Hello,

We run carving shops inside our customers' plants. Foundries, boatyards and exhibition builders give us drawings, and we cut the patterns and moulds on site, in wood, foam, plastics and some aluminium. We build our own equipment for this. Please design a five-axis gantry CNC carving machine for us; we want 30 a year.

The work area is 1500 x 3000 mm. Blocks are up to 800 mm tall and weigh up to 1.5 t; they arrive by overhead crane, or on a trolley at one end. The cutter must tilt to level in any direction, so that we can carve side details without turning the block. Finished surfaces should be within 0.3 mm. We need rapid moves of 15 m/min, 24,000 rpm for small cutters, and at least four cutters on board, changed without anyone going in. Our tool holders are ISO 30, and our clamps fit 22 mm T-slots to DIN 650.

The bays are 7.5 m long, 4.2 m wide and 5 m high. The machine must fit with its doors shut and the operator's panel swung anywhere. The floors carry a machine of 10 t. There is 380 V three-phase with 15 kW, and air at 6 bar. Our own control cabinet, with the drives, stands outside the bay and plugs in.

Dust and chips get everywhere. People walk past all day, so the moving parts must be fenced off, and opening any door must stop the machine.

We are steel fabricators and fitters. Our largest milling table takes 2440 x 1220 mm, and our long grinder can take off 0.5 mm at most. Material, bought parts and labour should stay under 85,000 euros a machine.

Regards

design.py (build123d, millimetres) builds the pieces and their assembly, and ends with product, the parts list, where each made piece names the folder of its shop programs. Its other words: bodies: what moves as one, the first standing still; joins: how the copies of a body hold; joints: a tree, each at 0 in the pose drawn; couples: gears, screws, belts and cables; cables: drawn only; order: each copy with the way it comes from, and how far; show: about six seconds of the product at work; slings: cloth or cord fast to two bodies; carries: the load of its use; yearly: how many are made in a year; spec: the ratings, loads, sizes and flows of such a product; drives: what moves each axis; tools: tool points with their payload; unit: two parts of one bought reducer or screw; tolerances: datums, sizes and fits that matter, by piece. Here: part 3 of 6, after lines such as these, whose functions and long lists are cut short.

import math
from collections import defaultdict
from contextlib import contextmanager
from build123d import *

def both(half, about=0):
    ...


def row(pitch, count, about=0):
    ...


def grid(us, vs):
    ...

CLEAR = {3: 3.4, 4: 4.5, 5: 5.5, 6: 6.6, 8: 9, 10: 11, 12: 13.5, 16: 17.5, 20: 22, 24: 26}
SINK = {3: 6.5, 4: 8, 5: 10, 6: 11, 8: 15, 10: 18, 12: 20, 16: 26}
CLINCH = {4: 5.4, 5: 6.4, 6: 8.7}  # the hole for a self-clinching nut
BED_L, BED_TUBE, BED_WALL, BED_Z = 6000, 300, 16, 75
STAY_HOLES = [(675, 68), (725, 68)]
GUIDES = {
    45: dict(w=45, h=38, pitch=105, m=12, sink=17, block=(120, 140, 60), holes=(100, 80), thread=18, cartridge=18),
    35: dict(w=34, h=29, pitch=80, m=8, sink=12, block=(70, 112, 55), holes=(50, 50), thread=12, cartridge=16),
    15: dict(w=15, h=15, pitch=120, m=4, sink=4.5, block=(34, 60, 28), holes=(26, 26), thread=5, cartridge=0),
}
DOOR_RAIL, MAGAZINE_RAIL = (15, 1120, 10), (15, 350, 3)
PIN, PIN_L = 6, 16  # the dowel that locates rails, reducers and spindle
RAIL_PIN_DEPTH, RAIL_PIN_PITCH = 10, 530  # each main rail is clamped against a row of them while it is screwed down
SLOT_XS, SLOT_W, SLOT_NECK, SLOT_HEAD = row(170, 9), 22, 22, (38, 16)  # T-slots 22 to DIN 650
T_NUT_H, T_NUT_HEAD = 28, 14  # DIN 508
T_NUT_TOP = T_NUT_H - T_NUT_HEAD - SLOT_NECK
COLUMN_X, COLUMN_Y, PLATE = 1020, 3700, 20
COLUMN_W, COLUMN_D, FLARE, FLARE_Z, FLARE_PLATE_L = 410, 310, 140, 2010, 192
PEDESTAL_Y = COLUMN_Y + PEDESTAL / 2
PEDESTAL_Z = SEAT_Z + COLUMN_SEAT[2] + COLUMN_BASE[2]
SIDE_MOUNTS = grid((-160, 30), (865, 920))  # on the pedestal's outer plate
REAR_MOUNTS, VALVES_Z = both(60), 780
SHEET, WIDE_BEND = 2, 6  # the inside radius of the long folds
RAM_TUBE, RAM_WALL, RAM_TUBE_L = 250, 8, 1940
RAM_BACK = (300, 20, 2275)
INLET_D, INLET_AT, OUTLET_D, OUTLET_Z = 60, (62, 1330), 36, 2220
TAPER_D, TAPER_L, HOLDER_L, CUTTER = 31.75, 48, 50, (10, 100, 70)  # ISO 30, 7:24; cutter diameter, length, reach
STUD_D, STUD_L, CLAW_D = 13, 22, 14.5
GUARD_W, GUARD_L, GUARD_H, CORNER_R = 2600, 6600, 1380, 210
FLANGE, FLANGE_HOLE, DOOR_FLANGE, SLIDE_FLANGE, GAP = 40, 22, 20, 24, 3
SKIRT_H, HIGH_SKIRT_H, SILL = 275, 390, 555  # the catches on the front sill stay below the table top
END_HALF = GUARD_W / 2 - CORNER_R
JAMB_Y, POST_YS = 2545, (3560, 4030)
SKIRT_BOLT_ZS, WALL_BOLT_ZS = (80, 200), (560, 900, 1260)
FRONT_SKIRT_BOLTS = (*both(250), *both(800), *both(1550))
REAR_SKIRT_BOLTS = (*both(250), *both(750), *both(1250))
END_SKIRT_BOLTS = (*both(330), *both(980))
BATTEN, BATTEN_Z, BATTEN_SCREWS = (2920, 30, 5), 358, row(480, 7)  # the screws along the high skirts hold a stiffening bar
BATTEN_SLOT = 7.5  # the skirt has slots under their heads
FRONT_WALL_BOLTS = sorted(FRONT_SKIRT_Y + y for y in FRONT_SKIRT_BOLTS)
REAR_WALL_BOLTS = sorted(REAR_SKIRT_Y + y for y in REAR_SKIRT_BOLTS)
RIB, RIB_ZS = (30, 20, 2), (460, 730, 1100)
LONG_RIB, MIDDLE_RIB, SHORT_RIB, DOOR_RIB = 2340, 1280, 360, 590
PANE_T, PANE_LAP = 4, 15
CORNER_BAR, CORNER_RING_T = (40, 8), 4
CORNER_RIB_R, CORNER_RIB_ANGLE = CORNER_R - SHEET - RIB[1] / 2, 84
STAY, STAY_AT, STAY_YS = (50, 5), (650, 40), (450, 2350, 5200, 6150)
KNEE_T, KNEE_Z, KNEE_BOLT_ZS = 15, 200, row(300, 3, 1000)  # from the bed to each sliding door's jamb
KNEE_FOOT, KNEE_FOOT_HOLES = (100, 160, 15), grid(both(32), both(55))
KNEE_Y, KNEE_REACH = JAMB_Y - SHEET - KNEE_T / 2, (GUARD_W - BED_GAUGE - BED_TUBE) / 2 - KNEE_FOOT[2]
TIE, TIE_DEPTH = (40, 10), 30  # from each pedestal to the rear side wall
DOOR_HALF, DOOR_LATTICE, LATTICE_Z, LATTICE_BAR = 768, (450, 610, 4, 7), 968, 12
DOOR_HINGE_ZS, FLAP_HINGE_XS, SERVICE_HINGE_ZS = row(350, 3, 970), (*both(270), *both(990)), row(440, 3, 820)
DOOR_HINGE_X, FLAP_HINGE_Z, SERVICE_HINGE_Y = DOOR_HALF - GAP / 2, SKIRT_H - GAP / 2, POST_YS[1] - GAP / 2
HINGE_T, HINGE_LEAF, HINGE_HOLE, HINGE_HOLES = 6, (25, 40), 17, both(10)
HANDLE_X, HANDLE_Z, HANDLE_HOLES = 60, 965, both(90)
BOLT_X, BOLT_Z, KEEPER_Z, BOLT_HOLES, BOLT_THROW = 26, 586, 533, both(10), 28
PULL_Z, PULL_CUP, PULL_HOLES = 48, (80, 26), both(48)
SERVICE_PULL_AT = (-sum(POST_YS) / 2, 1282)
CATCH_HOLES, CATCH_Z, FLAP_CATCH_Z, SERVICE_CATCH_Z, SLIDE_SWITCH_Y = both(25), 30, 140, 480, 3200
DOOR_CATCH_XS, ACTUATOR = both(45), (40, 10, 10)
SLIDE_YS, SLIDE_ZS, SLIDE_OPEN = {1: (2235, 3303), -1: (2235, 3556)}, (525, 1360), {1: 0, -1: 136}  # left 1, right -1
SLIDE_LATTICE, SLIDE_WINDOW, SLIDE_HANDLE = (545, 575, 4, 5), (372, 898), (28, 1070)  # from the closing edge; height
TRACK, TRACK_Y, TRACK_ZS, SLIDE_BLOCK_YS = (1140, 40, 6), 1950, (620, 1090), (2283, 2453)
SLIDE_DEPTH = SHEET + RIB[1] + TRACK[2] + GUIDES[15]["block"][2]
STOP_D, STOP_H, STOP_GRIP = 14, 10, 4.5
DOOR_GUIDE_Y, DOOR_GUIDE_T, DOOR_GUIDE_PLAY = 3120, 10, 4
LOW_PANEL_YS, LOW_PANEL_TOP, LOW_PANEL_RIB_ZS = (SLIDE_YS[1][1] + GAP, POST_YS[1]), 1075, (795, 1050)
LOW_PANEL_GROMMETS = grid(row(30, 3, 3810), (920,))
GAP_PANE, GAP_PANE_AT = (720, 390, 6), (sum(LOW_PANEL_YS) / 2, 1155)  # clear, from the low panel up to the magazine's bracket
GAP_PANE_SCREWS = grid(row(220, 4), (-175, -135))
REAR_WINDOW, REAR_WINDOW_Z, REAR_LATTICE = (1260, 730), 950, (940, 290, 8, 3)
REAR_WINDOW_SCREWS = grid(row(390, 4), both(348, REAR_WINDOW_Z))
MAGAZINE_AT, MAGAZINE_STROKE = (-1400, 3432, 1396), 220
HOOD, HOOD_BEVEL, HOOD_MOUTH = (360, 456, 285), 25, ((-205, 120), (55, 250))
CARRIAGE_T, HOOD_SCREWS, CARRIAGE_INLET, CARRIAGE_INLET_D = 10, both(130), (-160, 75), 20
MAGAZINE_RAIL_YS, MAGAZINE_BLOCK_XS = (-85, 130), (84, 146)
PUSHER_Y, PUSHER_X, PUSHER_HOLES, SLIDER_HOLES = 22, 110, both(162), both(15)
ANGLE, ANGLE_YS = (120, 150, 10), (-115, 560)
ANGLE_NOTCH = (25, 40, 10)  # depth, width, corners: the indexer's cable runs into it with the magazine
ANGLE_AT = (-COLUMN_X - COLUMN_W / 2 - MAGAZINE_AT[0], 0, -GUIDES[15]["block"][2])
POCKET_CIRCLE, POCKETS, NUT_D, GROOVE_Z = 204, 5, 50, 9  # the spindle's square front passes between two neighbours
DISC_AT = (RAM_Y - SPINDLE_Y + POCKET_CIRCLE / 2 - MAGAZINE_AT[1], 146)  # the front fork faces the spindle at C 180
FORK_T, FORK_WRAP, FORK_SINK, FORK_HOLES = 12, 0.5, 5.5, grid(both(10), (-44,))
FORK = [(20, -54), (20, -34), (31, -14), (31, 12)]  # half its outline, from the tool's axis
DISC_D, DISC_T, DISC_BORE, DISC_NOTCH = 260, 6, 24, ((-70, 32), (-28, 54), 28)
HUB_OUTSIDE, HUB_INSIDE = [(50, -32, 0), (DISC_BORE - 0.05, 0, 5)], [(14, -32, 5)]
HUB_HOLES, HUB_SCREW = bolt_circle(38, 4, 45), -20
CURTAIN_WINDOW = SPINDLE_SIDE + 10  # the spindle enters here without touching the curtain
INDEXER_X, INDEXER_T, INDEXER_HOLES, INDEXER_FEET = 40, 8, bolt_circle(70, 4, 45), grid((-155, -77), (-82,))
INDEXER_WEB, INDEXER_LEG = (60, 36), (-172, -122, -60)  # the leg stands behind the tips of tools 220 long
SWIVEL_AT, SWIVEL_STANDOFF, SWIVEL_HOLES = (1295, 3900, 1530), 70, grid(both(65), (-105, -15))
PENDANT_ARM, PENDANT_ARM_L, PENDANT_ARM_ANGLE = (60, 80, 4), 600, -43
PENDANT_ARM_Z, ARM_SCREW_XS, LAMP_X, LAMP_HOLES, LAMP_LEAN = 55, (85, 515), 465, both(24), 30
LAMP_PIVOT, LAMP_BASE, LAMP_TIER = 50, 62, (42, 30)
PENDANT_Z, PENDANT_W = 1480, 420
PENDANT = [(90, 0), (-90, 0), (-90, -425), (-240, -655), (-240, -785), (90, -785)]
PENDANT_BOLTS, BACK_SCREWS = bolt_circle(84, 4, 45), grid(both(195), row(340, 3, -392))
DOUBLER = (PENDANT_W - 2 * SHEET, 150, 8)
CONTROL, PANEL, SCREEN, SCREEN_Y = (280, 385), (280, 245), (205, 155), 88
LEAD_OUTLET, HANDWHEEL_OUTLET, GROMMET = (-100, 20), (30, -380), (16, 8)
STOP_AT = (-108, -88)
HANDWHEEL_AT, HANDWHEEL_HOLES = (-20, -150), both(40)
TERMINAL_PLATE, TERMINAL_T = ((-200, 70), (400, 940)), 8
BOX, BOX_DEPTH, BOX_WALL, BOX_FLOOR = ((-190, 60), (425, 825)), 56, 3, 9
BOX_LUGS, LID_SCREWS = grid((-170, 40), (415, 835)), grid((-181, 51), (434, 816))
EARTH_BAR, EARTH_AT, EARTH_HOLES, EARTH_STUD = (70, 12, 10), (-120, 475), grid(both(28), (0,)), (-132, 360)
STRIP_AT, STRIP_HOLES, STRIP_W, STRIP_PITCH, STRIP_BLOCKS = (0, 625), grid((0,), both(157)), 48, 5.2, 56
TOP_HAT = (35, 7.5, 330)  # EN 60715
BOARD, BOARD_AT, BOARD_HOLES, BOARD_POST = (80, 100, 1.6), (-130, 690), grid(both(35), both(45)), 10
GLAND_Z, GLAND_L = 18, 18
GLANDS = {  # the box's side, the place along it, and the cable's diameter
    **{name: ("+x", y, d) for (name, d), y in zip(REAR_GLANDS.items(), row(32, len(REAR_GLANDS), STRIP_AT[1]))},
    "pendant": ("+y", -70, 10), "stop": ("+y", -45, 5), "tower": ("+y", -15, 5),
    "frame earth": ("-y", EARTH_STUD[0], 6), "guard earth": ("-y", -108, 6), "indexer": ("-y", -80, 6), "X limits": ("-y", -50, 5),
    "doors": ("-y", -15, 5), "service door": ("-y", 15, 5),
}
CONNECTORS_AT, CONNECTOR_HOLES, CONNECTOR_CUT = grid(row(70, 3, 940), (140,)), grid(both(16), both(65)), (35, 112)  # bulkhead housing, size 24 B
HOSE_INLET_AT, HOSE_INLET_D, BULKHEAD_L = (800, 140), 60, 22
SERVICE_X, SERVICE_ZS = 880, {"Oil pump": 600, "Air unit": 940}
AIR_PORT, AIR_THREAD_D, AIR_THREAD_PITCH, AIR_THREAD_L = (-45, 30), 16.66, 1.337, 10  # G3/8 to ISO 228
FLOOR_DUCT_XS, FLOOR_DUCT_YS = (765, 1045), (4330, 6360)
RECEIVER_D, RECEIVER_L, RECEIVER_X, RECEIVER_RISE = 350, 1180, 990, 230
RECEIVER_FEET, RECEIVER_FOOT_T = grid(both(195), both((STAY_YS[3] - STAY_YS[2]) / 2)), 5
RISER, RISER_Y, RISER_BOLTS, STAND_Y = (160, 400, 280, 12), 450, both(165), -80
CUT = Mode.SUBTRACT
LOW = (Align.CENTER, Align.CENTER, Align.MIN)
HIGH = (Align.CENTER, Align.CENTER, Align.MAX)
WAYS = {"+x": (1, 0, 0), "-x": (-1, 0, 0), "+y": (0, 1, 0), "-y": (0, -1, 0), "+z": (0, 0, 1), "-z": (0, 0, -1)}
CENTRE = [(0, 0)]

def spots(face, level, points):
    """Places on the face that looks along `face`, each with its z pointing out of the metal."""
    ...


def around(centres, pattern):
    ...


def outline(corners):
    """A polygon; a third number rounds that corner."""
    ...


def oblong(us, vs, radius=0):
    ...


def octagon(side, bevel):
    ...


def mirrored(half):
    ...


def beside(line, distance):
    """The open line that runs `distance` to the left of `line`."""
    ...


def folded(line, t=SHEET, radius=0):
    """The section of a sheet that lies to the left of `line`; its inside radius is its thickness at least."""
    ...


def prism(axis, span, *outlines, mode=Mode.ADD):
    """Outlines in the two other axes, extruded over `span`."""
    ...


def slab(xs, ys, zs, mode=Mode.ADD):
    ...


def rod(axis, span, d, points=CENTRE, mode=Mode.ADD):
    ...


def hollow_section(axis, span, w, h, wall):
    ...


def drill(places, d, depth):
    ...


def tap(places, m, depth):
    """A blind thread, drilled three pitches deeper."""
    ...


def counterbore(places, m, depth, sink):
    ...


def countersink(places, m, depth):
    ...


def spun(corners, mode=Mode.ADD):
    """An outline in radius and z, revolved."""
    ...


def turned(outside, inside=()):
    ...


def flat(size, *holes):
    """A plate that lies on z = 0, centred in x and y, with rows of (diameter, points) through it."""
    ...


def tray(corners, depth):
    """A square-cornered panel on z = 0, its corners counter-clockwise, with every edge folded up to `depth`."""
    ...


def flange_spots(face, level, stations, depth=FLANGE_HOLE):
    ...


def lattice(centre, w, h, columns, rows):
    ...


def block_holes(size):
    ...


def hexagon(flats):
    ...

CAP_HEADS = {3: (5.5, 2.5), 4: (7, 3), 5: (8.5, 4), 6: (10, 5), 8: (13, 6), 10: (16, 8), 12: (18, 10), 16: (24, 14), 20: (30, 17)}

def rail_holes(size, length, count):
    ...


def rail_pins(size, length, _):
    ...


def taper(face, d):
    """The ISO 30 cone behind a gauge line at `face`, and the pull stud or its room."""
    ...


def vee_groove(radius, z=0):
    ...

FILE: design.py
def make_tool_holder():
    r, shank = NUT_D / 2, HOLDER_L + CUTTER[2] - CUTTER[1]
    with BuildPart() as piece:
        spun([*taper(0, STUD_D), (TAPER_D / 2, 2), (r, 2), *vee_groove(r, GROOVE_Z), (r, 16), (20, 16), (20, 27), (r, 27), (r, HOLDER_L - 2),
              (r - 4, HOLDER_L), (CUTTER[0] / 2, HOLDER_L), (CUTTER[0] / 2, shank), (0, shank)])
    return piece.part


def make_cutter():
    d, length, reach = CUTTER
    with BuildPart() as piece:
        spun([(0, reach - length), (d / 2, reach - length), (d / 2, reach, 4), (0, reach)])
        prism("z", (8, reach + 1), *[[(side * 1.5, 0.3 * side), (side * 7, side), (side * 1.5, side * 7)] for side in (-1, 1)], mode=CUT)  # two flutes
    return piece.part


# Tool magazine


def magazine_block_holes():
    return around(grid(MAGAZINE_BLOCK_XS, MAGAZINE_RAIL_YS), block_holes(15))


def angle_bolts():
    return around([(PEDESTAL_Y - MAGAZINE_AT[1], PEDESTAL_Z - MAGAZINE_AT[2] - ANGLE_AT[2])], SIDE_MOUNTS)


def angle_notch():
    depth, width, radius = ANGLE_NOTCH
    return oblong(both(depth, -ANGLE[0]), both(width / 2, CARRIAGE_INLET[1]), radius)


def make_magazine_bracket():
    """An angle, from its heel."""
    w, h, t = ANGLE
    slider = grid([PUSHER_X + x for x in SLIDER_HOLES], (PUSHER_Y,))
    with BuildPart() as piece:
        prism("y", ANGLE_YS, [(0, 0), (-w, 0), (-w, -t), (-t, -t), (-t, -h), (0, -h)])
        prism("z", (-t, 0), angle_notch(), mode=CUT)
        drill(spots("+z", 0, around([(-ANGLE_AT[0], 0)], magazine_block_holes() + slider)), CLEAR[4], t)
        drill(spots("+x", 0, angle_bolts()), CLEAR[12], t)
    return piece.part


def make_magazine_carriage():
    half = HOOD[1] / 2 - SHEET
    rails = grid([x for _, x in rail_holes(*MAGAZINE_RAIL)], MAGAZINE_RAIL_YS)
    with BuildPart() as piece:
        slab(both(HOOD[0] / 2 - SHEET - 1), both(half), (0, CARRIAGE_T))
        drill(spots("+z", CARRIAGE_T, rails + grid(PUSHER_HOLES, (PUSHER_Y,))), 4, CARRIAGE_T)
        drill(spots("+z", CARRIAGE_T, INDEXER_FEET), 6, CARRIAGE_T)
        drill(spots("+z", CARRIAGE_T, [CARRIAGE_INLET]), CARRIAGE_INLET_D, CARRIAGE_T)
        for face, y in zip(("-y", "+y"), both(half)):
            tap(spots(face, y, grid(HOOD_SCREWS, (CARRIAGE_T / 2,))), 5, 10)
    return piece.part


def make_pusher_barrel():
    with BuildPart() as piece:
        slab(both(170), both(14), (-18, 0))
        counterbore(spots("-z", -18, grid(PUSHER_HOLES, (0,))), 4, 18, 6)
    return piece.part


def make_pusher_slider():
    with BuildPart() as piece:
        slab(both(30), both(20), (ANGLE_AT[2], -6))
        slab(both(30), both(14.1), (-18.1, 0), mode=CUT)
        drill(spots("-z", ANGLE_AT[2], grid(SLIDER_HOLES, (0,))), 4, 8)
    return piece.part


def hood_line():
    half, h = HOOD[1] / 2, HOOD[2]
    return mirrored([(half - HOOD_BEVEL, h), (half, h - HOOD_BEVEL), (half, 0)])[::-1]


def make_magazine_hood():
    with BuildPart() as piece:
        prism("x", both(HOOD[0] / 2), folded(hood_line()))
        drill(spots("+y", HOOD[1] / 2, grid(HOOD_SCREWS, (CARRIAGE_T / 2,))), CLEAR[5], HOOD[1])
    return piece.part


def make_hood_end():
    with BuildPart() as piece:
        prism("x", both(SHEET / 2), beside(hood_line(), SHEET + 0.2))
    return piece.part


def make_hood_mouth():
    with BuildPart() as piece:
        add(make_hood_end())
        prism("x", both(SHEET), oblong(*HOOD_MOUTH, 6), mode=CUT)
    return piece.part


def make_hood_curtain():
    (left, right), (low, high) = HOOD_MOUTH
    with BuildPart() as piece:
        slab((-SHEET, 0), (left - 8, right + 8), (low - 8, high + 15))
        prism("x", (-SHEET, 0), oblong(both(CURTAIN_WINDOW / 2, DISC_AT[0] - POCKET_CIRCLE / 2), both(CURTAIN_WINDOW / 2, DISC_AT[1]), 8), mode=CUT)
    return piece.part


def make_indexer_bracket():
    """From the disc's axis; the motor bears on x = 0. Its arm reaches forward inside the circle of tools."""
    (side, half), t, foot = INDEXER_WEB, INDEXER_T, CARRIAGE_T - DISC_AT[1]
    heel, shin, toe = (x - INDEXER_X for x in INDEXER_LEG)
    with BuildPart() as piece:
        prism("z", both(half), folded([(heel, -side), (t, -side), (t, half + 4)], t, 1.5 * t))
        prism("x", (heel, toe), folded([(-side - 55, foot), (t - side, foot), (t - side, foot + 36)], t))
        slab((heel, shin), (-side, t - side), (foot + 36, -half))
        drill(spots("-x", 0, CENTRE), 40.4, t)
        drill(spots("-x", 0, INDEXER_HOLES), CLEAR[5], t)
        drill(spots("-z", foot, around([(-INDEXER_X, -DISC_AT[0])], INDEXER_FEET)), CLEAR[6], t)
    return piece.part


def make_indexer():
    with BuildPart() as piece:
        prism("z", (-60, 0), octagon(62, 4))
        prism("z", (-145, -60), octagon(57, 7))
        rod("z", (0, 3), 40)
        rod("z", (-30, 3), 14.1, mode=CUT)
        drill(spots("+z", 0, INDEXER_HOLES), 5, 10)
    return piece.part


def make_indexer_shaft():
    with BuildPart() as piece:
        rod("z", (-28, 42), 14)
        slab(both(7), (6, 7), (12, 42), mode=CUT)
    return piece.part


def fork_places():
    """On the tools' axes; each fork opens along the circle, toward its own +y."""
    return [Rot(0, 0, 360 * k / POCKETS) * Pos(-POCKET_CIRCLE / 2, 0, DISC_T + FORK_T / 2) for k in range(POCKETS)]


def fork_screws(level):
    return [fork * hole for fork in fork_places() for hole in spots("+z", level, FORK_HOLES)]


def make_tool_fork():
    """Its ridge fills the ISO 30 flange's groove and takes the thrust both ways; the jaws spring shut past the middle."""
    (low, high), tip, mouth = both(FORK_T / 2), FORK[-1][1], NUT_D / 2 - FORK_WRAP
    with BuildPart() as piece:
        prism("z", (low, high), mirrored(FORK))
        spun([(0, low), (NUT_D / 2, low), *vee_groove(NUT_D / 2), (NUT_D / 2, high), (0, high)], CUT)
        prism("y", (0, tip), mirrored([(mouth, low), *vee_groove(mouth), (mouth, high)]), mode=CUT)
        prism("z", (low, high), mirrored([(mouth - 3, 5), (mouth + 2, tip)]), mode=CUT)  # lead-in
        counterbore(spots("+z", high, FORK_HOLES), 5, FORK_T, FORK_SINK)
    return piece.part


def make_tool_disc():
    notch = outline(oblong(*DISC_NOTCH))
    with BuildPart() as piece:
        rod("z", (0, DISC_T), DISC_D)
        extrude([(fork * notch).face() for fork in fork_places()], DISC_T + FORK_T, dir=WAYS["-z"], mode=CUT)
        drill(spots("+z", DISC_T, CENTRE), DISC_BORE, DISC_T)
        drill(spots("+z", DISC_T, HUB_HOLES), CLEAR[5], DISC_T)
        drill(fork_screws(-FORK_T / 2), 5, DISC_T)
    return piece.part


def make_disc_hub():
    with BuildPart() as piece:
        turned(HUB_OUTSIDE, HUB_INSIDE)
        tap(spots("+z", 0, HUB_HOLES), 5, 12)
        drill(spots("+y", HUB_OUTSIDE[0][0] / 2, [(0, HUB_SCREW)]), 6, 21)
    return piece.part


# Services: each bears on z = 0


def service_foot(w, h):
    slab(both(w / 2), both(h / 2), (0, 4))
    drill(spots("+z", 4, grid(REAR_MOUNTS, (0,))), CLEAR[8], 4)


def make_air_unit():
    with BuildPart() as piece:
        service_foot(160, 50)
        slab(both(80), (-70, -20), (0, 60))
        rod("y", (-190, -70), 42, grid(row(52, 3), (32,)))  # two filter bowls and the regulator
        rod("z", (60, 80), 42, [(52, -45)])  # gauge
        drill(spots("-x", -80, [AIR_PORT]), AIR_THREAD_D, AIR_THREAD_L + 3)
    return piece.part


def make_valve_island():
    with BuildPart() as piece:
        service_foot(150, 90)
        slab(both(45), both(45), (4, 30))
        prism("z", (30, 62), *[oblong(both(9, x), both(55)) for x in row(22, 4)])
    return piece.part


def make_air_receiver():
    radius, (reach, span) = RECEIVER_D / 2, RECEIVER_FEET[-1]
    with BuildPart(mode=Mode.PRIVATE) as shell:
        rod("y", both(RECEIVER_L / 2), RECEIVER_D, [(0, RECEIVER_RISE)])
        fillet(shell.edges().filter_by(GeomType.CIRCLE), 110)
    with BuildPart() as piece:
        add(shell.part)
        for y in both(span):
            slab(both(reach + 15), both(16, y), (0, RECEIVER_FOOT_T))
            prism("y", both(2, y), mirrored([(reach - 20, 0), (110, RECEIVER_RISE - 110)]))
        rod("z", (RECEIVER_RISE - radius - 45, RECEIVER_RISE + radius + 60), 28)  # automatic drain below, safety valve above
        add(offset(shell.part, -3, mode=Mode.PRIVATE), mode=CUT)
        rod("y", both(RECEIVER_L / 2), 10, [(0, RECEIVER_RISE)], mode=CUT)  # a port in each end
        drill(spots("+z", RECEIVER_FOOT_T, RECEIVER_FEET), CLEAR[8], RECEIVER_FOOT_T)
    return piece.part


def make_floor_duct():
    """It stands over the leads, from the rear skirt to the right column."""
    left, right = FLOOR_DUCT_XS
    with BuildPart() as piece:
        prism("y", (0, FLOOR_DUCT_YS[1] - FLOOR_DUCT_YS[0]), folded([(right - left, 1), (right - left, BED_Z), (0, BED_Z), (0, 1)], radius=WIDE_BEND))
    return piece.part


def make_oil_pump():
    with BuildPart() as piece:
        service_foot(160, 50)
        prism("y", (-90, -20), oblong(both(85), (0, 120), 8))
        prism("y", (-220, -90), oblong(both(78), (6, 114), 16))
    return piece.part


def make_terminal_plate():
    """x and y as on the pedestal's outer plate."""
    with BuildPart() as piece:
        prism("z", (0, TERMINAL_T), oblong(*TERMINAL_PLATE, 8))
        drill(spots("+z", TERMINAL_T, SIDE_MOUNTS), CLEAR[12], TERMINAL_T)
        drill(spots("+z", TERMINAL_T, BOX_LUGS), 5, TERMINAL_T)
    return piece.part


def gland(name):
    """Its place on the terminal box, with z pointing out."""
    face, along, _ = GLANDS[name]
    return spots(face, BOX["xy".index(face[1])][face[0] == "+"], [(along, GLAND_Z)])[0]


def box_threads():
    """Places, size and depth."""
    return [(spots("+z", BOX_DEPTH, LID_SCREWS), 5, 10), (spots("+z", BOX_FLOOR, around([BOARD_AT], BOARD_HOLES)), 3, 7),
            (spots("+z", BOX_FLOOR, around([EARTH_AT], EARTH_HOLES) + around([STRIP_AT], STRIP_HOLES)), 5, 8)]


def make_terminal_box():
    with BuildPart() as piece:
        prism("z", (0, BOX_DEPTH), oblong(*BOX, 8))
        prism("z", (BOX_FLOOR, BOX_DEPTH), oblong(*((a + BOX_WALL, b - BOX_WALL) for a, b in BOX), 5), mode=CUT)
        rod("z", (0, BOX_DEPTH), 16, LID_SCREWS)
        rod("z", (0, BOX_WALL), 24, BOX_LUGS)
        drill(spots("+z", BOX_WALL, BOX_LUGS), CLEAR[5], BOX_WALL)
        for name, (_, _, d) in GLANDS.items():
            extrude((gland(name) * outline(hexagon(d + 9))).faces(), GLAND_L)
            drill([gland(name) * Pos(0, 0, GLAND_L)], d, GLAND_L + BOX_WALL)
        for holes in box_threads():
            drill(*holes)
    return piece.part


def make_terminal_cover():
    with BuildPart() as piece:
        prism("z", (0, SHEET), oblong(*BOX, 8))
        drill(spots("+z", SHEET, LID_SCREWS), CLEAR[5], SHEET)
    return piece.part


def make_earth_bar():
    return flat(EARTH_BAR, (CLEAR[5], EARTH_HOLES))


def make_base_connector():
    """It bears on the skirt's outer face, and stands out toward -z."""
    with BuildPart() as piece:
        prism("z", (-4, 0), oblong(both(21.5), both(70), 4))
        prism("z", (-29, 0), oblong(both(21.5), both(60), 5))
        slab(both(17), both(54), (0, 10))  # the frame with its contact modules
        prism("z", (-29, -14), oblong(both(17), both(54), 3), mode=CUT)
        slab(both(3), (47, 55), (-29, -14))  # coding key
        drill(spots("+z", 0, CONNECTOR_HOLES), CLEAR[4], 4)
    return piece.part


def make_air_inlet():
    with BuildPart() as piece:
        prism("z", (-8, 0), hexagon(22))
        rod("z", (0, AIR_THREAD_L), AIR_THREAD_D)
        rod("z", (-28, -8), 12)
        rod("z", (-28, AIR_THREAD_L), 7.2, mode=CUT)
    return piece.part


def make_terminal_rail():
    w, h, length = TOP_HAT
    line = mirrored([(w / 2 - 4, 0), (w / 2 - 4, h - 1), (w / 2, h - 1)])
    with BuildPart() as piece:
        prism("y", both(length / 2), line + beside(line, 1)[::-1])
        drill(spots("+z", 1, STRIP_HOLES), CLEAR[5], 1)
    return piece.part


def make_terminal_strip():
    """Its feet hook under the rail's flanges, and its keel lies between the rail's screws."""
    w, h, length = TOP_HAT
    with BuildPart() as piece:
        slab(both(STRIP_W / 2), both(STRIP_BLOCKS * STRIP_PITCH / 2), (4, 30))
        prism("z", (30, 42), *[oblong(both(16), both(STRIP_PITCH / 2 - 0.3, y)) for y in row(STRIP_PITCH, STRIP_BLOCKS)])
        prism("y", both(length / 2), mirrored([(w / 2 - 2, 0), (w / 2 - 2, h - 1.1), (w / 2 + 0.05, h - 1.1), (w / 2 + 0.05, h)]), mode=CUT)
        slab(both(8), both(STRIP_HOLES[1][1] - CAP_HEADS[5][0] / 2), (2, 20))
    return piece.part


def make_brake_board():
    return flat(BOARD, (3.2, BOARD_HOLES))


def make_board_post():
    with BuildPart() as piece:
        prism("z", (0, BOARD_POST), hexagon(5.5))
        rod("z", (-5, 0), 3)
        drill(spots("+z", BOARD_POST, CENTRE), 3, 7)
    return piece.part


# Setting gauge


def make_riser():
    w, length, h, wall = RISER
    with BuildPart() as piece:
        hollow_section("y", both(length / 2), w, h, wall)
        drill(spots("-z", -h / 2, grid((0,), RISER_BOLTS)), CLEAR[20], wall)
    return piece.part


def make_t_nut():
    """DIN 508, from the table's top."""
    with BuildPart() as piece:
        prism("y", both(17.5), mirrored([(10.8, T_NUT_TOP), (10.8, -SLOT_NECK), (17.5, -SLOT_NECK), (17.5, -SLOT_NECK - T_NUT_HEAD)]))
        drill(spots("+z", T_NUT_TOP, CENTRE), 20, T_NUT_H)
    return piece.part


def make_gauge_magnet():
    with BuildPart() as piece:
        prism("z", (0, 110), oblong(both(42), both(50), 8))
        rod("x", (42, 50), 24, [(-15, 75)])  # switch
    return piece.part


def make_gauge_stand():
    with BuildPart() as piece:
        sections = (110, (-42, 42), 42), (260, (-52, 30), 24), (370, (-55, -5), 24)
        loft([(Pos(0, 0, z) * outline(oblong(xs, both(half), 8))).face() for z, xs, half in sections], ruled=True)
    return piece.part


def make_gauge_arm():
    """From its knob, along z."""
    with BuildPart() as piece:
        rod("y", (-24, 0), 42)
        rod("z", (0, 120), 16, [(0, -12)])
        rod("z", (120, 178), 8, [(0, -12)])
        with Locations((0, -12, 180)):
            Sphere(10)
    return piece.part


# Guard: corners, from the centre of their curve


def quarter(radii, span, inset=0):
    with BuildPart() as piece:
        with BuildSketch(Plane.XY.offset(span[0])):
            Circle(radii[1])
            Circle(radii[0], mode=CUT)
            with Locations((inset, inset)):
                Rectangle(radii[1], radii[1], align=Align.MIN, mode=Mode.INTERSECT)
        extrude(amount=span[1] - span[0])
    return piece.part


def make_corner_wall():
    return quarter((CORNER_R - SHEET, CORNER_R), (0, GUARD_H - SKIRT_H))


def make_corner_skirt():
    return quarter((CORNER_R - SHEET, CORNER_R), (0, SKIRT_H - 1))

def make_corner_ring():
    return quarter((CORNER_R - FLANGE, CORNER_R - SHEET), (0, CORNER_RING_T), CORNER_BAR[1])


def make_corner_bar():
    """x is the depth from the guard's outer face."""
    w, t = CORNER_BAR
    with BuildPart() as piece:
        slab((SHEET + 0.15, SHEET + 0.15 + w), both(t / 2), (0, GUARD_H))
        drill(spots("+y", t / 2, grid((FLANGE_HOLE,), SKIRT_BOLT_ZS + WALL_BOLT_ZS)), 8, t)
        drill(spots("+y", t / 2, [(CATCH_Z, FLAP_CATCH_Z + z) for z in CATCH_HOLES]), 4, t)
    return piece.part


def make_corner_rib():
    w, depth, wall = RIB
    with BuildPart() as piece:
        with BuildSketch(Plane.XZ):
            with Locations((CORNER_RIB_R, 0)):
                RectangleRounded(depth, w, 2 * wall)
                RectangleRounded(depth - 2 * wall, w - 2 * wall, wall, mode=CUT)
        revolve(axis=Axis.Z, revolution_arc=CORNER_RIB_ANGLE)
    return piece.part


# Guard: ribs, skirts and walls


def rib(length):
    with BuildPart() as piece:
        hollow_section("x", both(length / 2), *RIB)
    return piece.part


def make_long_rib():
    return rib(LONG_RIB)


def make_middle_rib():
    return rib(MIDDLE_RIB)


def make_short_rib():
    return rib(SHORT_RIB)


def make_tall_post():
    return rib(GUARD_H - SKIRT_H - 20)


def make_side_post():
    return rib(GUARD_H - HIGH_SKIRT_H - 20)


def make_door_post():
    return rib(SLIDE_ZS[1] - SLIDE_ZS[0] - 20)


def make_door_rib():
    return rib(DOOR_RIB)


def make_door_brace():
    return rib(SHORT_RIB - 8)


def make_door_track():
    return flat(TRACK, (4, [p[::-1] for p in rail_holes(*DOOR_RAIL)]))


def make_skirt_stay():
    """An angle, from its heel at the inner end."""
    leg, t = STAY
    with BuildPart() as piece:
        prism("x", (0, GUARD_W / 2 - SHEET - STAY_AT[0]), [(0, 0), (leg, 0), (leg, t), (t, t), (t, leg), (0, leg)])
        drill(spots("+z", t, [(x - STAY_AT[0], y - STAY_AT[1]) for x, y in STAY_HOLES]), CLEAR[10], t)
        drill(spots("+z", t, [(RECEIVER_X + x - STAY_AT[0], STAY_HOLES[0][1] - STAY_AT[1]) for x, _ in RECEIVER_FEET[::2]]), 8, t)  # serves at any station
    return piece.part


def make_guard_knee():
    """Its tongue lies behind the jamb's flange, outside the sliding door's way."""
    (low, high), top, neck = both(50, KNEE_Z), GUARD_H - 20, SLIDE_ZS[0] - 10
    with BuildPart() as piece:
        prism("x", both(KNEE_T / 2), [(low, KNEE_REACH), (low, FLANGE + 6), (HIGH_SKIRT_H + 20, FLANGE + 6), (HIGH_SKIRT_H + 55, 9), (top, 9),
                                      (top, FLANGE + 2), (neck, FLANGE + 2, 12), (neck - 25, 110), (high, 110, 40), (high, KNEE_REACH)])
        drill(flange_spots("+x", KNEE_T / 2, KNEE_BOLT_ZS), 8, KNEE_T)
        drill(spots("+x", KNEE_T / 2, [(RIB_ZS[0], FLANGE + 8)]), 20, KNEE_T)  # the door switches' lead passes here
    return piece.part


def make_knee_foot():
    return flat(KNEE_FOOT, (CLEAR[12], KNEE_FOOT_HOLES))


def make_guard_tie():
    """From its screw toward the pedestal."""
    w, t = TIE
    with BuildPart() as piece:
        slab((-15, (GUARD_W - COLUMN_W) / 2 - COLUMN_X - TIE_DEPTH), both(w / 2), (0, t))
        drill(spots("+z", t, CENTRE), 8, t)
    return piece.part


def make_door_guide():
    """A fork under the sliding door's lower edge."""
    near, far, edge = SLIDE_DEPTH - DOOR_GUIDE_PLAY, SLIDE_DEPTH + SLIDE_FLANGE + DOOR_GUIDE_PLAY, SLIDE_ZS[0]
    with BuildPart() as piece:
        prism("x", both(DOOR_GUIDE_T / 2), [(edge - 50, SHEET), (edge + 20, SHEET), (edge + 20, far + 12, 4), (edge - 25, far + 12, 4)])
        slab(both(DOOR_GUIDE_T / 2), (edge - DOOR_GUIDE_PLAY, edge + 20), (near, far), mode=CUT)
    return piece.part


def skirt(length, h, bolts):
    with BuildPart() as piece:
        tray(oblong(both(length / 2), (0, h)), FLANGE)
        ends = flange_spots("-x", -length / 2, SKIRT_BOLT_ZS) + flange_spots("+x", length / 2, SKIRT_BOLT_ZS)
        drill(ends + flange_spots("+y", h, bolts), CLEAR[8], SHEET)
    return piece.part


def make_front_side_skirt():
    with BuildPart() as piece:
        add(skirt(POST_YS[0] - CORNER_R, HIGH_SKIRT_H, FRONT_SKIRT_BOLTS))
        with BuildSketch(), Locations(*grid(BATTEN_SCREWS, (BATTEN_Z,))):
            SlotOverall(BATTEN_SLOT, CLEAR[5])
        extrude(amount=SHEET, mode=CUT)
    return piece.part


def make_skirt_batten():
    return flat(BATTEN, (5, grid(BATTEN_SCREWS, (0,))))


def make_rear_side_skirt():
    return skirt(GUARD_L - CORNER_R - POST_YS[0], SKIRT_H, REAR_SKIRT_BOLTS)


def make_end_skirt():
    w, h = CONNECTOR_CUT
    with BuildPart() as piece:
        add(skirt(2 * END_HALF, SKIRT_H, END_SKIRT_BOLTS))
        prism("z", (0, SHEET), *[oblong(both(w / 2, x), both(h / 2, y), 2) for x, y in CONNECTORS_AT], mode=CUT)
        drill(spots("-z", 0, around(CONNECTORS_AT, CONNECTOR_HOLES)), CLINCH[4], SHEET)
        drill(spots("-z", 0, [HOSE_INLET_AT]), HOSE_INLET_D, SHEET)
    return piece.part


def hinge_holes(line, stations, leaf):
    """The screws of upright hinges on x = line, in the leaf on that side."""
    return around(grid((line + leaf * HINGE_HOLE,), stations), grid((0,), HINGE_HOLES))


def end_wall_bolts():
    return flange_spots("-x", -END_HALF, WALL_BOLT_ZS) + flange_spots("+x", END_HALF, WALL_BOLT_ZS)


def front_hinge_holes():
    upright = hinge_holes(DOOR_HINGE_X, DOOR_HINGE_ZS, 1) + hinge_holes(-DOOR_HINGE_X, DOOR_HINGE_ZS, -1)
    return spots("-z", 0, upright + [p[::-1] for p in hinge_holes(FLAP_HINGE_Z, FLAP_HINGE_XS, 1)])


def bolt_holes(z, level=0):
    return spots("-z", level, [(x - BOLT_X, z) for x in BOLT_HOLES])


def catch_holes(face, level, *stations):
    return flange_spots(face, level, [station + offset for station in stations for offset in CATCH_HOLES], CATCH_Z)


def make_front_wall():
    with BuildPart() as piece:
        tray(mirrored([(END_HALF, SKIRT_H), (END_HALF, GUARD_H), (DOOR_HALF, GUARD_H), (DOOR_HALF, SILL - GAP)]), FLANGE)
        drill(end_wall_bolts(), CLEAR[8], SHEET)
        drill(front_hinge_holes(), CLINCH[5], SHEET)
        drill(bolt_holes(KEEPER_Z) + catch_holes("+y", SILL - GAP, *DOOR_CATCH_XS), CLINCH[4], SHEET)
    return piece.part


def make_rear_wall():
    w, h = REAR_WINDOW
    with BuildPart() as piece:
        tray(oblong(both(END_HALF), (SKIRT_H, GUARD_H)), FLANGE)
        prism("z", (0, SHEET), oblong(both(w / 2 - 35), both(h / 2 - 35, REAR_WINDOW_Z), 10), mode=CUT)
        drill(end_wall_bolts() + flange_spots("-y", SKIRT_H, END_SKIRT_BOLTS), CLEAR[8], SHEET)
        drill(spots("-z", 0, REAR_WINDOW_SCREWS), CLEAR[5], SHEET)
        drill(spots("-z", 0, around(grid((SERVICE_X,), SERVICE_ZS.values()), grid(REAR_MOUNTS, (0,)))), CLEAR[8], SHEET)
    return piece.part


def other_hand(part):
    with BuildPart() as piece:
        add(part)
        mirror(about=Plane.YZ, mode=Mode.REPLACE)
    return piece.part


def make_left_front_wall():
    end = POST_YS[0]
    with BuildPart() as piece:
        tray([(CORNER_R, HIGH_SKIRT_H), (end, HIGH_SKIRT_H), (end, SILL), (JAMB_Y, SILL), (JAMB_Y, GUARD_H), (CORNER_R, GUARD_H)], FLANGE)
        bend = WIDE_BEND + SHEET
        slab((JAMB_Y - bend, JAMB_Y), (SILL - bend, SILL), (0, FLANGE), mode=CUT)  # the knee passes the sill here
        bolts = flange_spots("-x", CORNER_R, WALL_BOLT_ZS) + flange_spots("-y", HIGH_SKIRT_H, FRONT_WALL_BOLTS)
        drill(bolts + flange_spots("+y", SILL, FRONT_WALL_BOLTS[-1:]) + flange_spots("+x", JAMB_Y, KNEE_BOLT_ZS), CLEAR[8], SHEET)
        drill(catch_holes("+x", end, SERVICE_CATCH_Z) + catch_holes("+y", SILL, SLIDE_SWITCH_Y), CLINCH[4], SHEET)
        drill(flange_spots("+y", SILL, [SLIDE_SWITCH_Y], CATCH_Z), 8, SHEET)  # for the switch's lead
    return piece.part


def make_right_front_wall():
    return other_hand(make_left_front_wall())


def make_left_rear_wall():
    ends = POST_YS[1], GUARD_L - CORNER_R
    with BuildPart() as piece:
        tray(oblong(ends, (SKIRT_H, GUARD_H)), FLANGE)
        bolts = flange_spots("-x", ends[0], WALL_BOLT_ZS[:2]) + flange_spots("+x", ends[1], WALL_BOLT_ZS)
        drill(bolts + flange_spots("-y", SKIRT_H, REAR_WALL_BOLTS[1:]) + flange_spots("-x", ends[0], WALL_BOLT_ZS[2:], TIE_DEPTH), CLEAR[8], SHEET)
    return piece.part


def make_right_rear_wall():
    with BuildPart() as piece:
        add(other_hand(make_left_rear_wall()))
        drill(spots("-z", 0, hinge_holes(-SERVICE_HINGE_Y, SERVICE_HINGE_ZS, -1)), CLINCH[5], SHEET)
    return piece.part


def make_magazine_panel():
    (near, far), start = POST_YS, LOW_PANEL_YS[0]
    with BuildPart() as piece:
        tray([(near, SKIRT_H), (far, SKIRT_H), (far, LOW_PANEL_TOP), (start, LOW_PANEL_TOP), (start, SILL), (near, SILL)], FLANGE)
        bolts = flange_spots("+x", far, WALL_BOLT_ZS[:2]) + flange_spots("-y", SKIRT_H, REAR_WALL_BOLTS[:1])
        drill(bolts + flange_spots("-y", SILL, FRONT_WALL_BOLTS[-1:]), CLEAR[8], SHEET)
        drill(spots("-z", 0, around([GAP_PANE_AT], GAP_PANE_SCREWS)), CLINCH[5], SHEET)
        drill(spots("-z", 0, LOW_PANEL_GROMMETS), GROMMET[0], SHEET)
    return piece.part


def make_magazine_pane():
    with BuildPart() as piece:
        Box(*GAP_PANE, align=LOW)
        drill(spots("-z", 0, GAP_PANE_SCREWS), CLEAR[5] + 0.5, GAP_PANE[2])
    return piece.part


# Guard: doors and windows


def make_left_door():
    with BuildPart() as piece:
        tray(oblong((2, DOOR_HALF - GAP), (SILL, GUARD_H)), DOOR_FLANGE)
        lattice((DOOR_HALF / 2, LATTICE_Z), *DOOR_LATTICE)
        drill(spots("-z", 0, hinge_holes(DOOR_HINGE_X, DOOR_HINGE_ZS, -1)), CLINCH[5], SHEET)
        drill(spots("-z", 0, [(HANDLE_X, HANDLE_Z + z) for z in HANDLE_HOLES]), CLEAR[8], SHEET)
    return piece.part


def make_right_door():
    with BuildPart() as piece:
        add(other_hand(make_left_door()))
        drill(bolt_holes(BOLT_Z), CLINCH[4], SHEET)
    return piece.part


def pull_seat(x, y):
    prism("z", (0, SHEET), oblong(both(PULL_CUP[0] / 2 + 0.5, x), both(PULL_CUP[1] / 2 + 0.5, y), 3), mode=CUT)
    drill(spots("-z", 0, [(x + u, y) for u in PULL_HOLES]), CLINCH[4], SHEET)


def make_skirt_flap():
    with BuildPart() as piece:
        tray(oblong(both(END_HALF - GAP), (6, SKIRT_H - GAP)), DOOR_FLANGE)
        drill(spots("-z", 0, [p[::-1] for p in hinge_holes(FLAP_HINGE_Z, FLAP_HINGE_XS, -1)]), CLINCH[5], SHEET)
        pull_seat(0, PULL_Z)
    return piece.part


def make_service_door():
    with BuildPart() as piece:
        tray(oblong((GAP - POST_YS[1], -GAP - POST_YS[0]), (SKIRT_H + GAP, GUARD_H)), DOOR_FLANGE)
        drill(spots("-z", 0, hinge_holes(-SERVICE_HINGE_Y, SERVICE_HINGE_ZS, 1)), CLINCH[5], SHEET)
        pull_seat(*SERVICE_PULL_AT)
    return piece.part


def sliding_door(ys):
    with BuildPart() as piece:
        tray(oblong(ys, SLIDE_ZS), SLIDE_FLANGE)
        lattice((ys[1] - SLIDE_WINDOW[0], SLIDE_WINDOW[1]), *SLIDE_LATTICE)
        drill(spots("-z", 0, around(grid(SLIDE_BLOCK_YS, TRACK_ZS), block_holes(15))), CLEAR[4], SHEET)
        drill(spots("-z", 0, [(ys[1] - SLIDE_HANDLE[0], SLIDE_HANDLE[1] + z) for z in HANDLE_HOLES]), CLEAR[8], SHEET)
    return piece.part


def make_left_sliding_door():
    return sliding_door(SLIDE_YS[1])


def make_right_sliding_door():
    return other_hand(sliding_door(SLIDE_YS[-1]))


def make_rear_window():
    w, h = REAR_WINDOW
    with BuildPart() as piece:
        tray(oblong(both(w / 2), both(h / 2, REAR_WINDOW_Z)), DOOR_FLANGE)
        for z in both(REAR_LATTICE[1] / 2 + LATTICE_BAR, REAR_WINDOW_Z):
            lattice((0, z), *REAR_LATTICE)
        drill(spots("-z", 0, REAR_WINDOW_SCREWS), CLINCH[5], SHEET)
    return piece.part


def make_door_pane():
    return flat((DOOR_LATTICE[0] + 2 * PANE_LAP, DOOR_LATTICE[1] + 2 * PANE_LAP, PANE_T))


def make_side_pane():
    return flat((SLIDE_LATTICE[0] + 2 * PANE_LAP, SLIDE_LATTICE[1] + 2 * PANE_LAP, PANE_T))


def make_rear_pane():
    return flat((REAR_LATTICE[0] + 2 * PANE_LAP, 2 * (REAR_LATTICE[1] + LATTICE_BAR + PANE_LAP), PANE_T))


# Guard: fittings, most of which bear on z = 0 and stand out toward -z


def hinge_leaf(side, knuckles):
    w, length = HINGE_LEAF
    slab((side * (HINGE_T + 0.3), side * w), both(length / 2), (-HINGE_T, 0))
    for span in knuckles:
        slab((0, side * w), span, (-HINGE_T, 0))
        rod("y", span, 2 * HINGE_T - 0.4, [(0, -HINGE_T)])
    countersink(spots("-z", -HINGE_T, hinge_holes(0, (0,), side)), 5, HINGE_T)


def make_hinge_fixed_leaf():
    with BuildPart() as piece:
        hinge_leaf(1, [(-HINGE_LEAF[1] / 2, -10), (10, HINGE_LEAF[1] / 2)])
        rod("y", both(10), 5, [(0, -HINGE_T)])
    return piece.part


def make_hinge_moving_leaf():
    with BuildPart() as piece:
        hinge_leaf(-1, [both(9.95)])
        rod("y", both(10), 5.1, [(0, -HINGE_T)], mode=CUT)
    return piece.part


def make_handle():
    with BuildPart() as piece:
        prism("x", both(11), mirrored([(80, -50), (102, -28), (102, 0), (78, 0), (78, -20), (68, -32)]))
        drill(spots("+z", 0, grid((0,), HANDLE_HOLES)), 8, 14)
    return piece.part


def make_handle_cap():
    line = [(66, -50), (80, -50), (102, -28), (102, -12)]
    with BuildPart() as piece:
        prism("x", both(11), line + beside(line, -3)[::-1])
    return piece.part


def make_flap_pull():
    w, h = PULL_CUP
    with BuildPart() as piece:
        prism("z", (-2, 0), oblong(both(55), both(19), 5))
        prism("z", (0, 16), oblong(both(w / 2), both(h / 2), 4))
        prism("z", (-2, 14), oblong(both(w / 2 - 2), both(h / 2 - 2), 2), mode=CUT)
        drill(spots("+z", 0, grid(PULL_HOLES, (0,))), CLEAR[4], 2)
    return piece.part


def bolt_guide(length):
    slab(both(15), both(length / 2), (-2, 0))
    slab(both(5), both(length / 2), (-9.5, 0))
    rod("y", both(length / 2), 6.4, [(0, -5)], mode=CUT)
    drill(spots("+z", 0, grid(BOLT_HOLES, (0,))), CLEAR[4], 2)


def make_door_bolt_case():
    with BuildPart() as piece:
        bolt_guide(56)
        slab(both(2.2), both(BOLT_THROW / 2 + 2), (-10, -5), mode=CUT)
    return piece.part


def make_door_bolt_keeper():
    with BuildPart() as piece:
        bolt_guide(30)
    return piece.part


def make_door_bolt():
    with BuildPart() as piece:
        rod("y", (-60, 10), 6, [(0, -5)])
        rod("z", (-14, -5), 4, [(0, -BOLT_THROW / 2)])
        rod("z", (-22, -14), 10, [(0, -BOLT_THROW / 2)])
    return piece.part


def make_door_stop():
    with BuildPart() as piece:
        rod("z", (0, STOP_H), STOP_D)
        counterbore(spots("+z", STOP_H, CENTRE), 4, STOP_H, STOP_H - STOP_GRIP)
    return piece.part


def make_switch_actuator():
    return flat(ACTUATOR)


def make_door_catch():
    """It stands on a flange, along +y."""
    with BuildPart() as piece:
        slab(both(35), (0, 14), (DOOR_FLANGE, FLANGE))
        counterbore(flange_spots("+y", 14, CATCH_HOLES, CATCH_Z), 4, 14, 6)
    return piece.part


# Pendant


def make_wall_swivel():
    with BuildPart() as piece:
        prism("x", (-SWIVEL_STANDOFF, 12 - SWIVEL_STANDOFF), oblong(both(80), (-125, 0), 8))
        prism("y", both(35), [(-60, 0), (-60, -120), (0, -80), (0, 0)])
        rod("z", (-80, 0), 100)
        rod("z", (-130, 0), 60.1, mode=CUT)
        drill(spots("-x", -SWIVEL_STANDOFF, SWIVEL_HOLES), CLEAR[10], 12)
    return piece.part


def arm_socket(side):
    """A hollow knuckle with a spigot for the arm's tube."""
    w, h, wall = PENDANT_ARM
    slab((0, side * 55), both(w / 2 + 2), both(h / 2 + 2, PENDANT_ARM_Z))
    prism("x", (side * 55, side * 105), oblong(both(w / 2 - wall - 0.2), both(h / 2 - wall, PENDANT_ARM_Z), 5))
    rod("x", (0, side * 105), 36, [(0, PENDANT_ARM_Z)], mode=CUT)
    rod("z", (-100, PENDANT_ARM_Z + 25), 44, mode=CUT)
    for face, z in zip(("-z", "+z"), both(h / 2 - wall, PENDANT_ARM_Z)):
        drill(spots(face, z, [(side * ARM_SCREW_XS[0], 0)]), 8, 14)


def make_wall_swivel_head():
    with BuildPart() as piece:
        turned([(60, -78, 0), (100, 0, 100)])
        arm_socket(1)
    return piece.part


def make_pendant_elbow():
    with BuildPart() as piece:
        turned([(104, -35, 102)])
        arm_socket(-1)
        rod("z", (-35, 10), 60.1, mode=CUT)
    return piece.part


def make_pendant_flange():
    """From the top of the pendant's case."""
    with BuildPart() as piece:
        turned([(104, 0, 15), (60, 15, 58)], [(44, 0, 58)])
        drill(spots("-z", 0, PENDANT_BOLTS), 6, 13)
    return piece.part


def make_pendant_arm():
    w, h, wall = PENDANT_ARM
    with BuildPart() as piece:
        hollow_section("x", (55, PENDANT_ARM_L - 55), w, h, wall)
        drill(spots("+z", h / 2, grid(ARM_SCREW_XS, (0,))), CLEAR[8], h)
        drill(spots("+z", h / 2, [(LAMP_X + x, 0) for x in LAMP_HOLES]), 4, wall)
        drill(spots("+z", h / 2, [(LAMP_X, 0)]), 9, wall)
    return piece.part


def make_lamp_foot():
    with BuildPart() as piece:
        prism("z", (0, 4), oblong(both(32), both(20), 12))
        rod("z", (4, LAMP_PIVOT), 26)
        with Locations((0, 0, LAMP_PIVOT)):
            Sphere(18)
        with Locations(lamp_lean()):
            Cylinder(10, 35, align=LOW)
        with Locations(lamp_lean() * Pos(0, 0, 35)):
            Cylinder(LAMP_TIER[0] / 2, LAMP_BASE - 35, align=LOW)
        drill(spots("+z", 4, grid(LAMP_HOLES, (0,))), CLEAR[4], 4)
    return piece.part


def lamp_lean():
    return Pos(0, 0, LAMP_PIVOT) * Rot(0, 0, -PENDANT_ARM_ANGLE) * Rot(0, -LAMP_LEAN, 0)


def lamp_tier():
    with BuildPart() as piece:
        turned([(LAMP_TIER[0], 0, LAMP_TIER[1])])
    return piece.part


def make_lamp_buzzer():
    return lamp_tier()


def make_green_lamp():
    return lamp_tier()


def make_amber_lamp():
    return lamp_tier()


def make_red_lamp():
    return lamp_tier()


def pendant_face(k):
    """The middle of the case's k-th side, with z pointing out of it."""
    a, b = (Vector(0, *p) for p in PENDANT[k:k + 2])
    return Plane((a + b) / 2, x_dir=(1, 0, 0), z_dir=Vector(1, 0, 0).cross(a - b)).location


def panel_screws(size):
    return grid(both(size[0] / 2 - 8), both(size[1] / 2 - 8))


def make_pendant_case():
    with BuildPart() as piece:
        prism("x", both(PENDANT_W / 2), folded(PENDANT))
        drill(spots("+z", 0, CENTRE), 44, SHEET)
        drill(spots("+z", 0, PENDANT_BOLTS), CLEAR[6], SHEET)
        for k, size in ((1, CONTROL), (2, PANEL)):
            with Locations(pendant_face(k)):
                Box(size[0] - 32, size[1] - 32, SHEET, align=HIGH, mode=CUT)
            drill([pendant_face(k) * Pos(*p) for p in panel_screws(size)], CLINCH[4], SHEET)
        drill([pendant_face(3) * Pos(x, 0) for x in HANDLE_HOLES], CLEAR[8], SHEET)
        drill(spots("-z", PENDANT[-1][1], [LEAD_OUTLET]), GROMMET[0], SHEET)
    return piece.part


def make_pendant_side():
    line = beside(PENDANT, SHEET + 0.1)
    with BuildPart() as piece:
        prism("x", both(SHEET / 2), [line[0], *[(*p, 4) for p in line[1:-1]], line[-1]])
    return piece.part


def make_pendant_handwheel_side():
    with BuildPart() as piece:
        add(make_pendant_side())
        drill(spots("+x", SHEET / 2, around([HANDWHEEL_AT], grid((0,), HANDWHEEL_HOLES))), CLEAR[4], SHEET)
        drill(spots("+x", SHEET / 2, [HANDWHEEL_OUTLET]), GROMMET[0], SHEET)
    return piece.part


def grommet(hole, bore, wall):
    with BuildPart() as piece:
        turned([(hole + 2, -wall - 2, -wall), (hole, -wall, 0), (hole + 6, 0, 3)], [(bore, -wall - 2, 3)])
    return piece.part


def make_grommet():
    return grommet(*GROMMET, SHEET)


def make_ram_inlet_grommet():
    return grommet(INLET_D, INLET_D - 8, RAM_WALL)


def make_ram_outlet_grommet():
    return grommet(OUTLET_D, OUTLET_D - 6, RAM_BACK[1])


def make_skirt_grommet():
    return grommet(HOSE_INLET_D, HOSE_INLET_D - 8, SHEET)


def make_carriage_grommet():
    return grommet(CARRIAGE_INLET_D, CARRIAGE_INLET_D - 6, CARRIAGE_T)


def make_pendant_doubler():
    return flat(DOUBLER, (44, CENTRE), (CLEAR[6], PENDANT_BOLTS))


def make_pendant_strip():
    return flat((26, 740, 5), (5, [(0, z - BACK_SCREWS[1][1]) for _, z in BACK_SCREWS[:3]]))


def make_pendant_back():
    with BuildPart() as piece:
        prism("y", (0, SHEET), oblong(both(PENDANT_W / 2), (PENDANT[-1][1], 0), 3))
        drill(spots("-y", 0, BACK_SCREWS), CLEAR[5], SHEET)
    return piece.part


def panel_unit(size, depth, keys):
    """A front plate on z = 0 with its case behind, and blocks of keys (x, y, columns, rows)."""
    prism("z", (0, 4), oblong(both(size[0] / 2), both(size[1] / 2), 5))
    slab(both(size[0] / 2 - 18), both(size[1] / 2 - 18), (-depth, 0))
    drill(spots("+z", 4, panel_screws(size)), CLEAR[4], 4)
    with Locations(*[(u, v, 4) for x, y, columns, rows in keys for u, v in grid(row(18, columns, x), row(18, rows, y))]):
        Box(13, 13, 2, align=LOW)


def make_control_unit():
    with BuildPart() as piece:
        panel_unit(CONTROL, 90, [(0, -12, 12, 1), (75, -150, 3, 2)])
        slab(both(SCREEN[0] / 2 + 1.5), both(SCREEN[1] / 2 + 1.5, SCREEN_Y), (2, 4), mode=CUT)
    return piece.part


def make_control_screen():
    return flat((*SCREEN, 1))


def make_control_keypad():
    with BuildPart() as piece:
        Box(148, 112, 1, align=LOW)
        with Locations((0, 0, 1)), GridLocations(18, 18, 8, 6):
            Box(14, 14, 2, align=LOW)
    return piece.part


def make_control_menu_keys():
    with BuildPart() as piece:
        Box(76, 40, 1, align=LOW)
        with Locations((0, 0, 1)), GridLocations(18, 18, 4, 2):
            Box(14, 14, 2, align=LOW)
    return piece.part


def make_machine_panel():
    with BuildPart() as piece:
        panel_unit(PANEL, 35, [(-50, 88, 6, 2), (72, 88, 4, 2), (-50, 28, 6, 3), (72, 28, 4, 3)])
        rod("z", (4, 22), 28, grid(row(60, 4), (-38,)))  # override dials
        rod("z", (4, 14), 24, grid(row(48, 4, 25), (-92,)))  # start, hold, key switch, power
        rod("z", (-35, 4), 22.3, [STOP_AT], mode=CUT)
    return piece.part


def make_stop_button():
    with BuildPart() as piece:
        spun([(0, -50), (15, -50), (15, -39), (11.15, -39), (11.15, 0), (16, 0), (16, 12), (10, 12), (10, 20), (21, 20), (21, 34, 8), (0, 34)])
    return piece.part


def make_handwheel():
    with BuildPart() as piece:
        prism("z", (0, 34), oblong(both(38), both(78), 14))
        rod("z", (34, 46), 20, grid(both(18), (48,)))  # axis and step selectors
        drill(spots("-z", 0, grid((0,), HANDWHEEL_HOLES)), 4, 9)
    return piece.part


def make_handwheel_dial():
    with BuildPart() as piece:
        turned([(60, 0, 20)])
        rod("z", (20, 36), 10, [(0, -20)])
    return piece.part


# Putting it together. Each step notes the copies' places, their body, their joins and their way in.

HOME = Location()
PLACES, BODIES, ORDER, JOINS, FASTENERS = defaultdict(list), defaultdict(list), [], [], {}
HERE = [dict(frame=HOME, body="frame", steps=ORDER)]
# Socket screws are class 12.9; all screws, nuts and plungers on moving links go in with medium thread locker
STANDARDS = {"Screw": "ISO4762", "Button screw": "ISO7380", "Countersunk screw": "ISO10642", "Set screw": "ISO4026",
             "Bolt": "ISO4017", "Nut": "ISO4032", "Clinch nut": "CLINCH", "Dowel": "ISO2338"}


def standing(origin, way):
    """A frame with y up and z along `way`."""
    return Plane(origin, x_dir=Vector(0, 0, 1).cross(Vector(WAYS[way])), z_dir=WAYS[way]).location


def point(frame, *local):
    return [round(v, 2) for v in (frame * Pos(*local)).position]


def heading(frame, way="+z"):
    return [round(v, 5) for v in (frame * Pos(*WAYS.get(way, way))).position - frame.position]


@contextmanager
def at(frame=HOME, body=None):
    HERE.append(dict(HERE[-1], frame=HERE[-1]["frame"] * frame, body=body or HERE[-1]["body"]))
    yield
    HERE.pop()


def step(names, way, travel):
    """`way` is an axis of the present frame, or several moves in it."""
    frame = HERE[-1]["frame"]
    moves = {"path": [heading(frame, move) for move in way]} if isinstance(way, list) else {"from": heading(frame, way), "travel": travel}
    HERE[-1]["steps"].append({"put": names, **moves})


@contextmanager
def aside(name, way="+z", travel=300):
    """What is built inside comes in afterwards as one."""
    HERE.append(dict(HERE[-1], steps=[]))
    yield
    steps = HERE.pop()["steps"]
    HERE[-1]["steps"].append({"group": name, "steps": steps})
    step(["@" + name], way, travel)


def place(piece, places=HOME, body=None):
    names = []
    for spot in places if isinstance(places, list) else [places]:
        PLACES[piece].append(HERE[-1]["frame"] * spot)
        names.append(f"{piece}-{len(PLACES[piece])}")
    BODIES[body or HERE[-1]["body"]] += names
    return names


def join(kind, these, those):
    JOINS.extend([a, b, kind] for a in these for b in those)


def put(piece, places=HOME, way="+z", travel=100, **joins):
    names = place(piece, places)
    step(names, way, travel)
    for kind, others in joins.items():
        join(kind, names, others)
    return names


def unit(*parts, way="+z", travel=100):
    """The parts of one bought unit, each (piece, places, body)."""
    names = [place(*part) for part in parts]
    step(sum(names, []), way, travel)
    return names


def fasten(piece, places, then=(), pushed=None, **joins):
    """`then` continues the way out of a recess; `pushed` are copies that stand aside meanwhile."""
    kind, _, size = piece.rpartition(" ")
    frame, travel = HERE[-1]["frame"], 40 if kind in ("Nut", "Clinch nut") else int(size.rpartition("x")[2]) + (8 if then else 4)
    FASTENERS[piece] = {"bought": f"{STANDARDS[kind]} {size}"}
    names = place(piece, places)
    ways = [tuple(heading(frame * p)) for p in places]
    for way in sorted(set(ways)):
        moves = {"path": [[travel * v for v in way], *(heading(frame, move) for move in then)]} if then else {"from": list(way), "travel": travel}
        HERE[-1]["steps"].append({"put": [n for n, w in zip(names, ways) if w == way], **moves, **({"aside": pushed} if pushed else {})})
    for how, others in joins.items():
        join(how, names, others)


def clinch(m, holes, sheet, t=SHEET, then=()):
    """Self-clinching nuts, pressed in behind a sheet's screw holes."""
    fasten(f"Clinch nut M{m}", [hole * Pos(0, 0, -t) * Rot(180, 0, 0) for hole in holes], then, press=sheet)


def guides(name, rail, seats, stations, body, screw, way, shift=-150, spare=()):
    """Rails on their seats, with a block at each station; the blocks run aside for the screws under them."""
    g = GUIDES[rail[0]]
    _, blocks = unit((f"{name} rail", seats), (f"{name} block", [seat * Pos(0, 0, z) for seat in seats for z in stations], body), way=way)
    holes = [hole for hole in rail_holes(*rail) if hole not in spare]
    reach = (g["block"][1] + SINK[g["m"]]) / 2
    hidden = [hole for hole in holes if any(-reach < hole[1] - z < reach + g["cartridge"] for z in stations)]
    for these, pushed in (([h for h in holes if h not in hidden], None), (hidden, dict.fromkeys(blocks, heading(HERE[-1]["frame"] * seats[0], (0, 0, shift))))):
        fasten(screw, [seat * hole for seat in seats for hole in spots("+y", g["h"] - g["sink"], these)], pushed=pushed)


def pins(places, seat):
    fasten(f"Dowel {PIN}x{PIN_L}", places, press=seat)


def datum_pins(rail, seats, beds):
    for seat, bed in zip(seats, beds):
        pins([seat * p for p in spots("+y", -RAIL_PIN_DEPTH, rail_pins(*rail))], [bed])


def screw_ends(span):
    return [HOME, Pos(0, 0, -span) * Rot(0, 180, 0)]
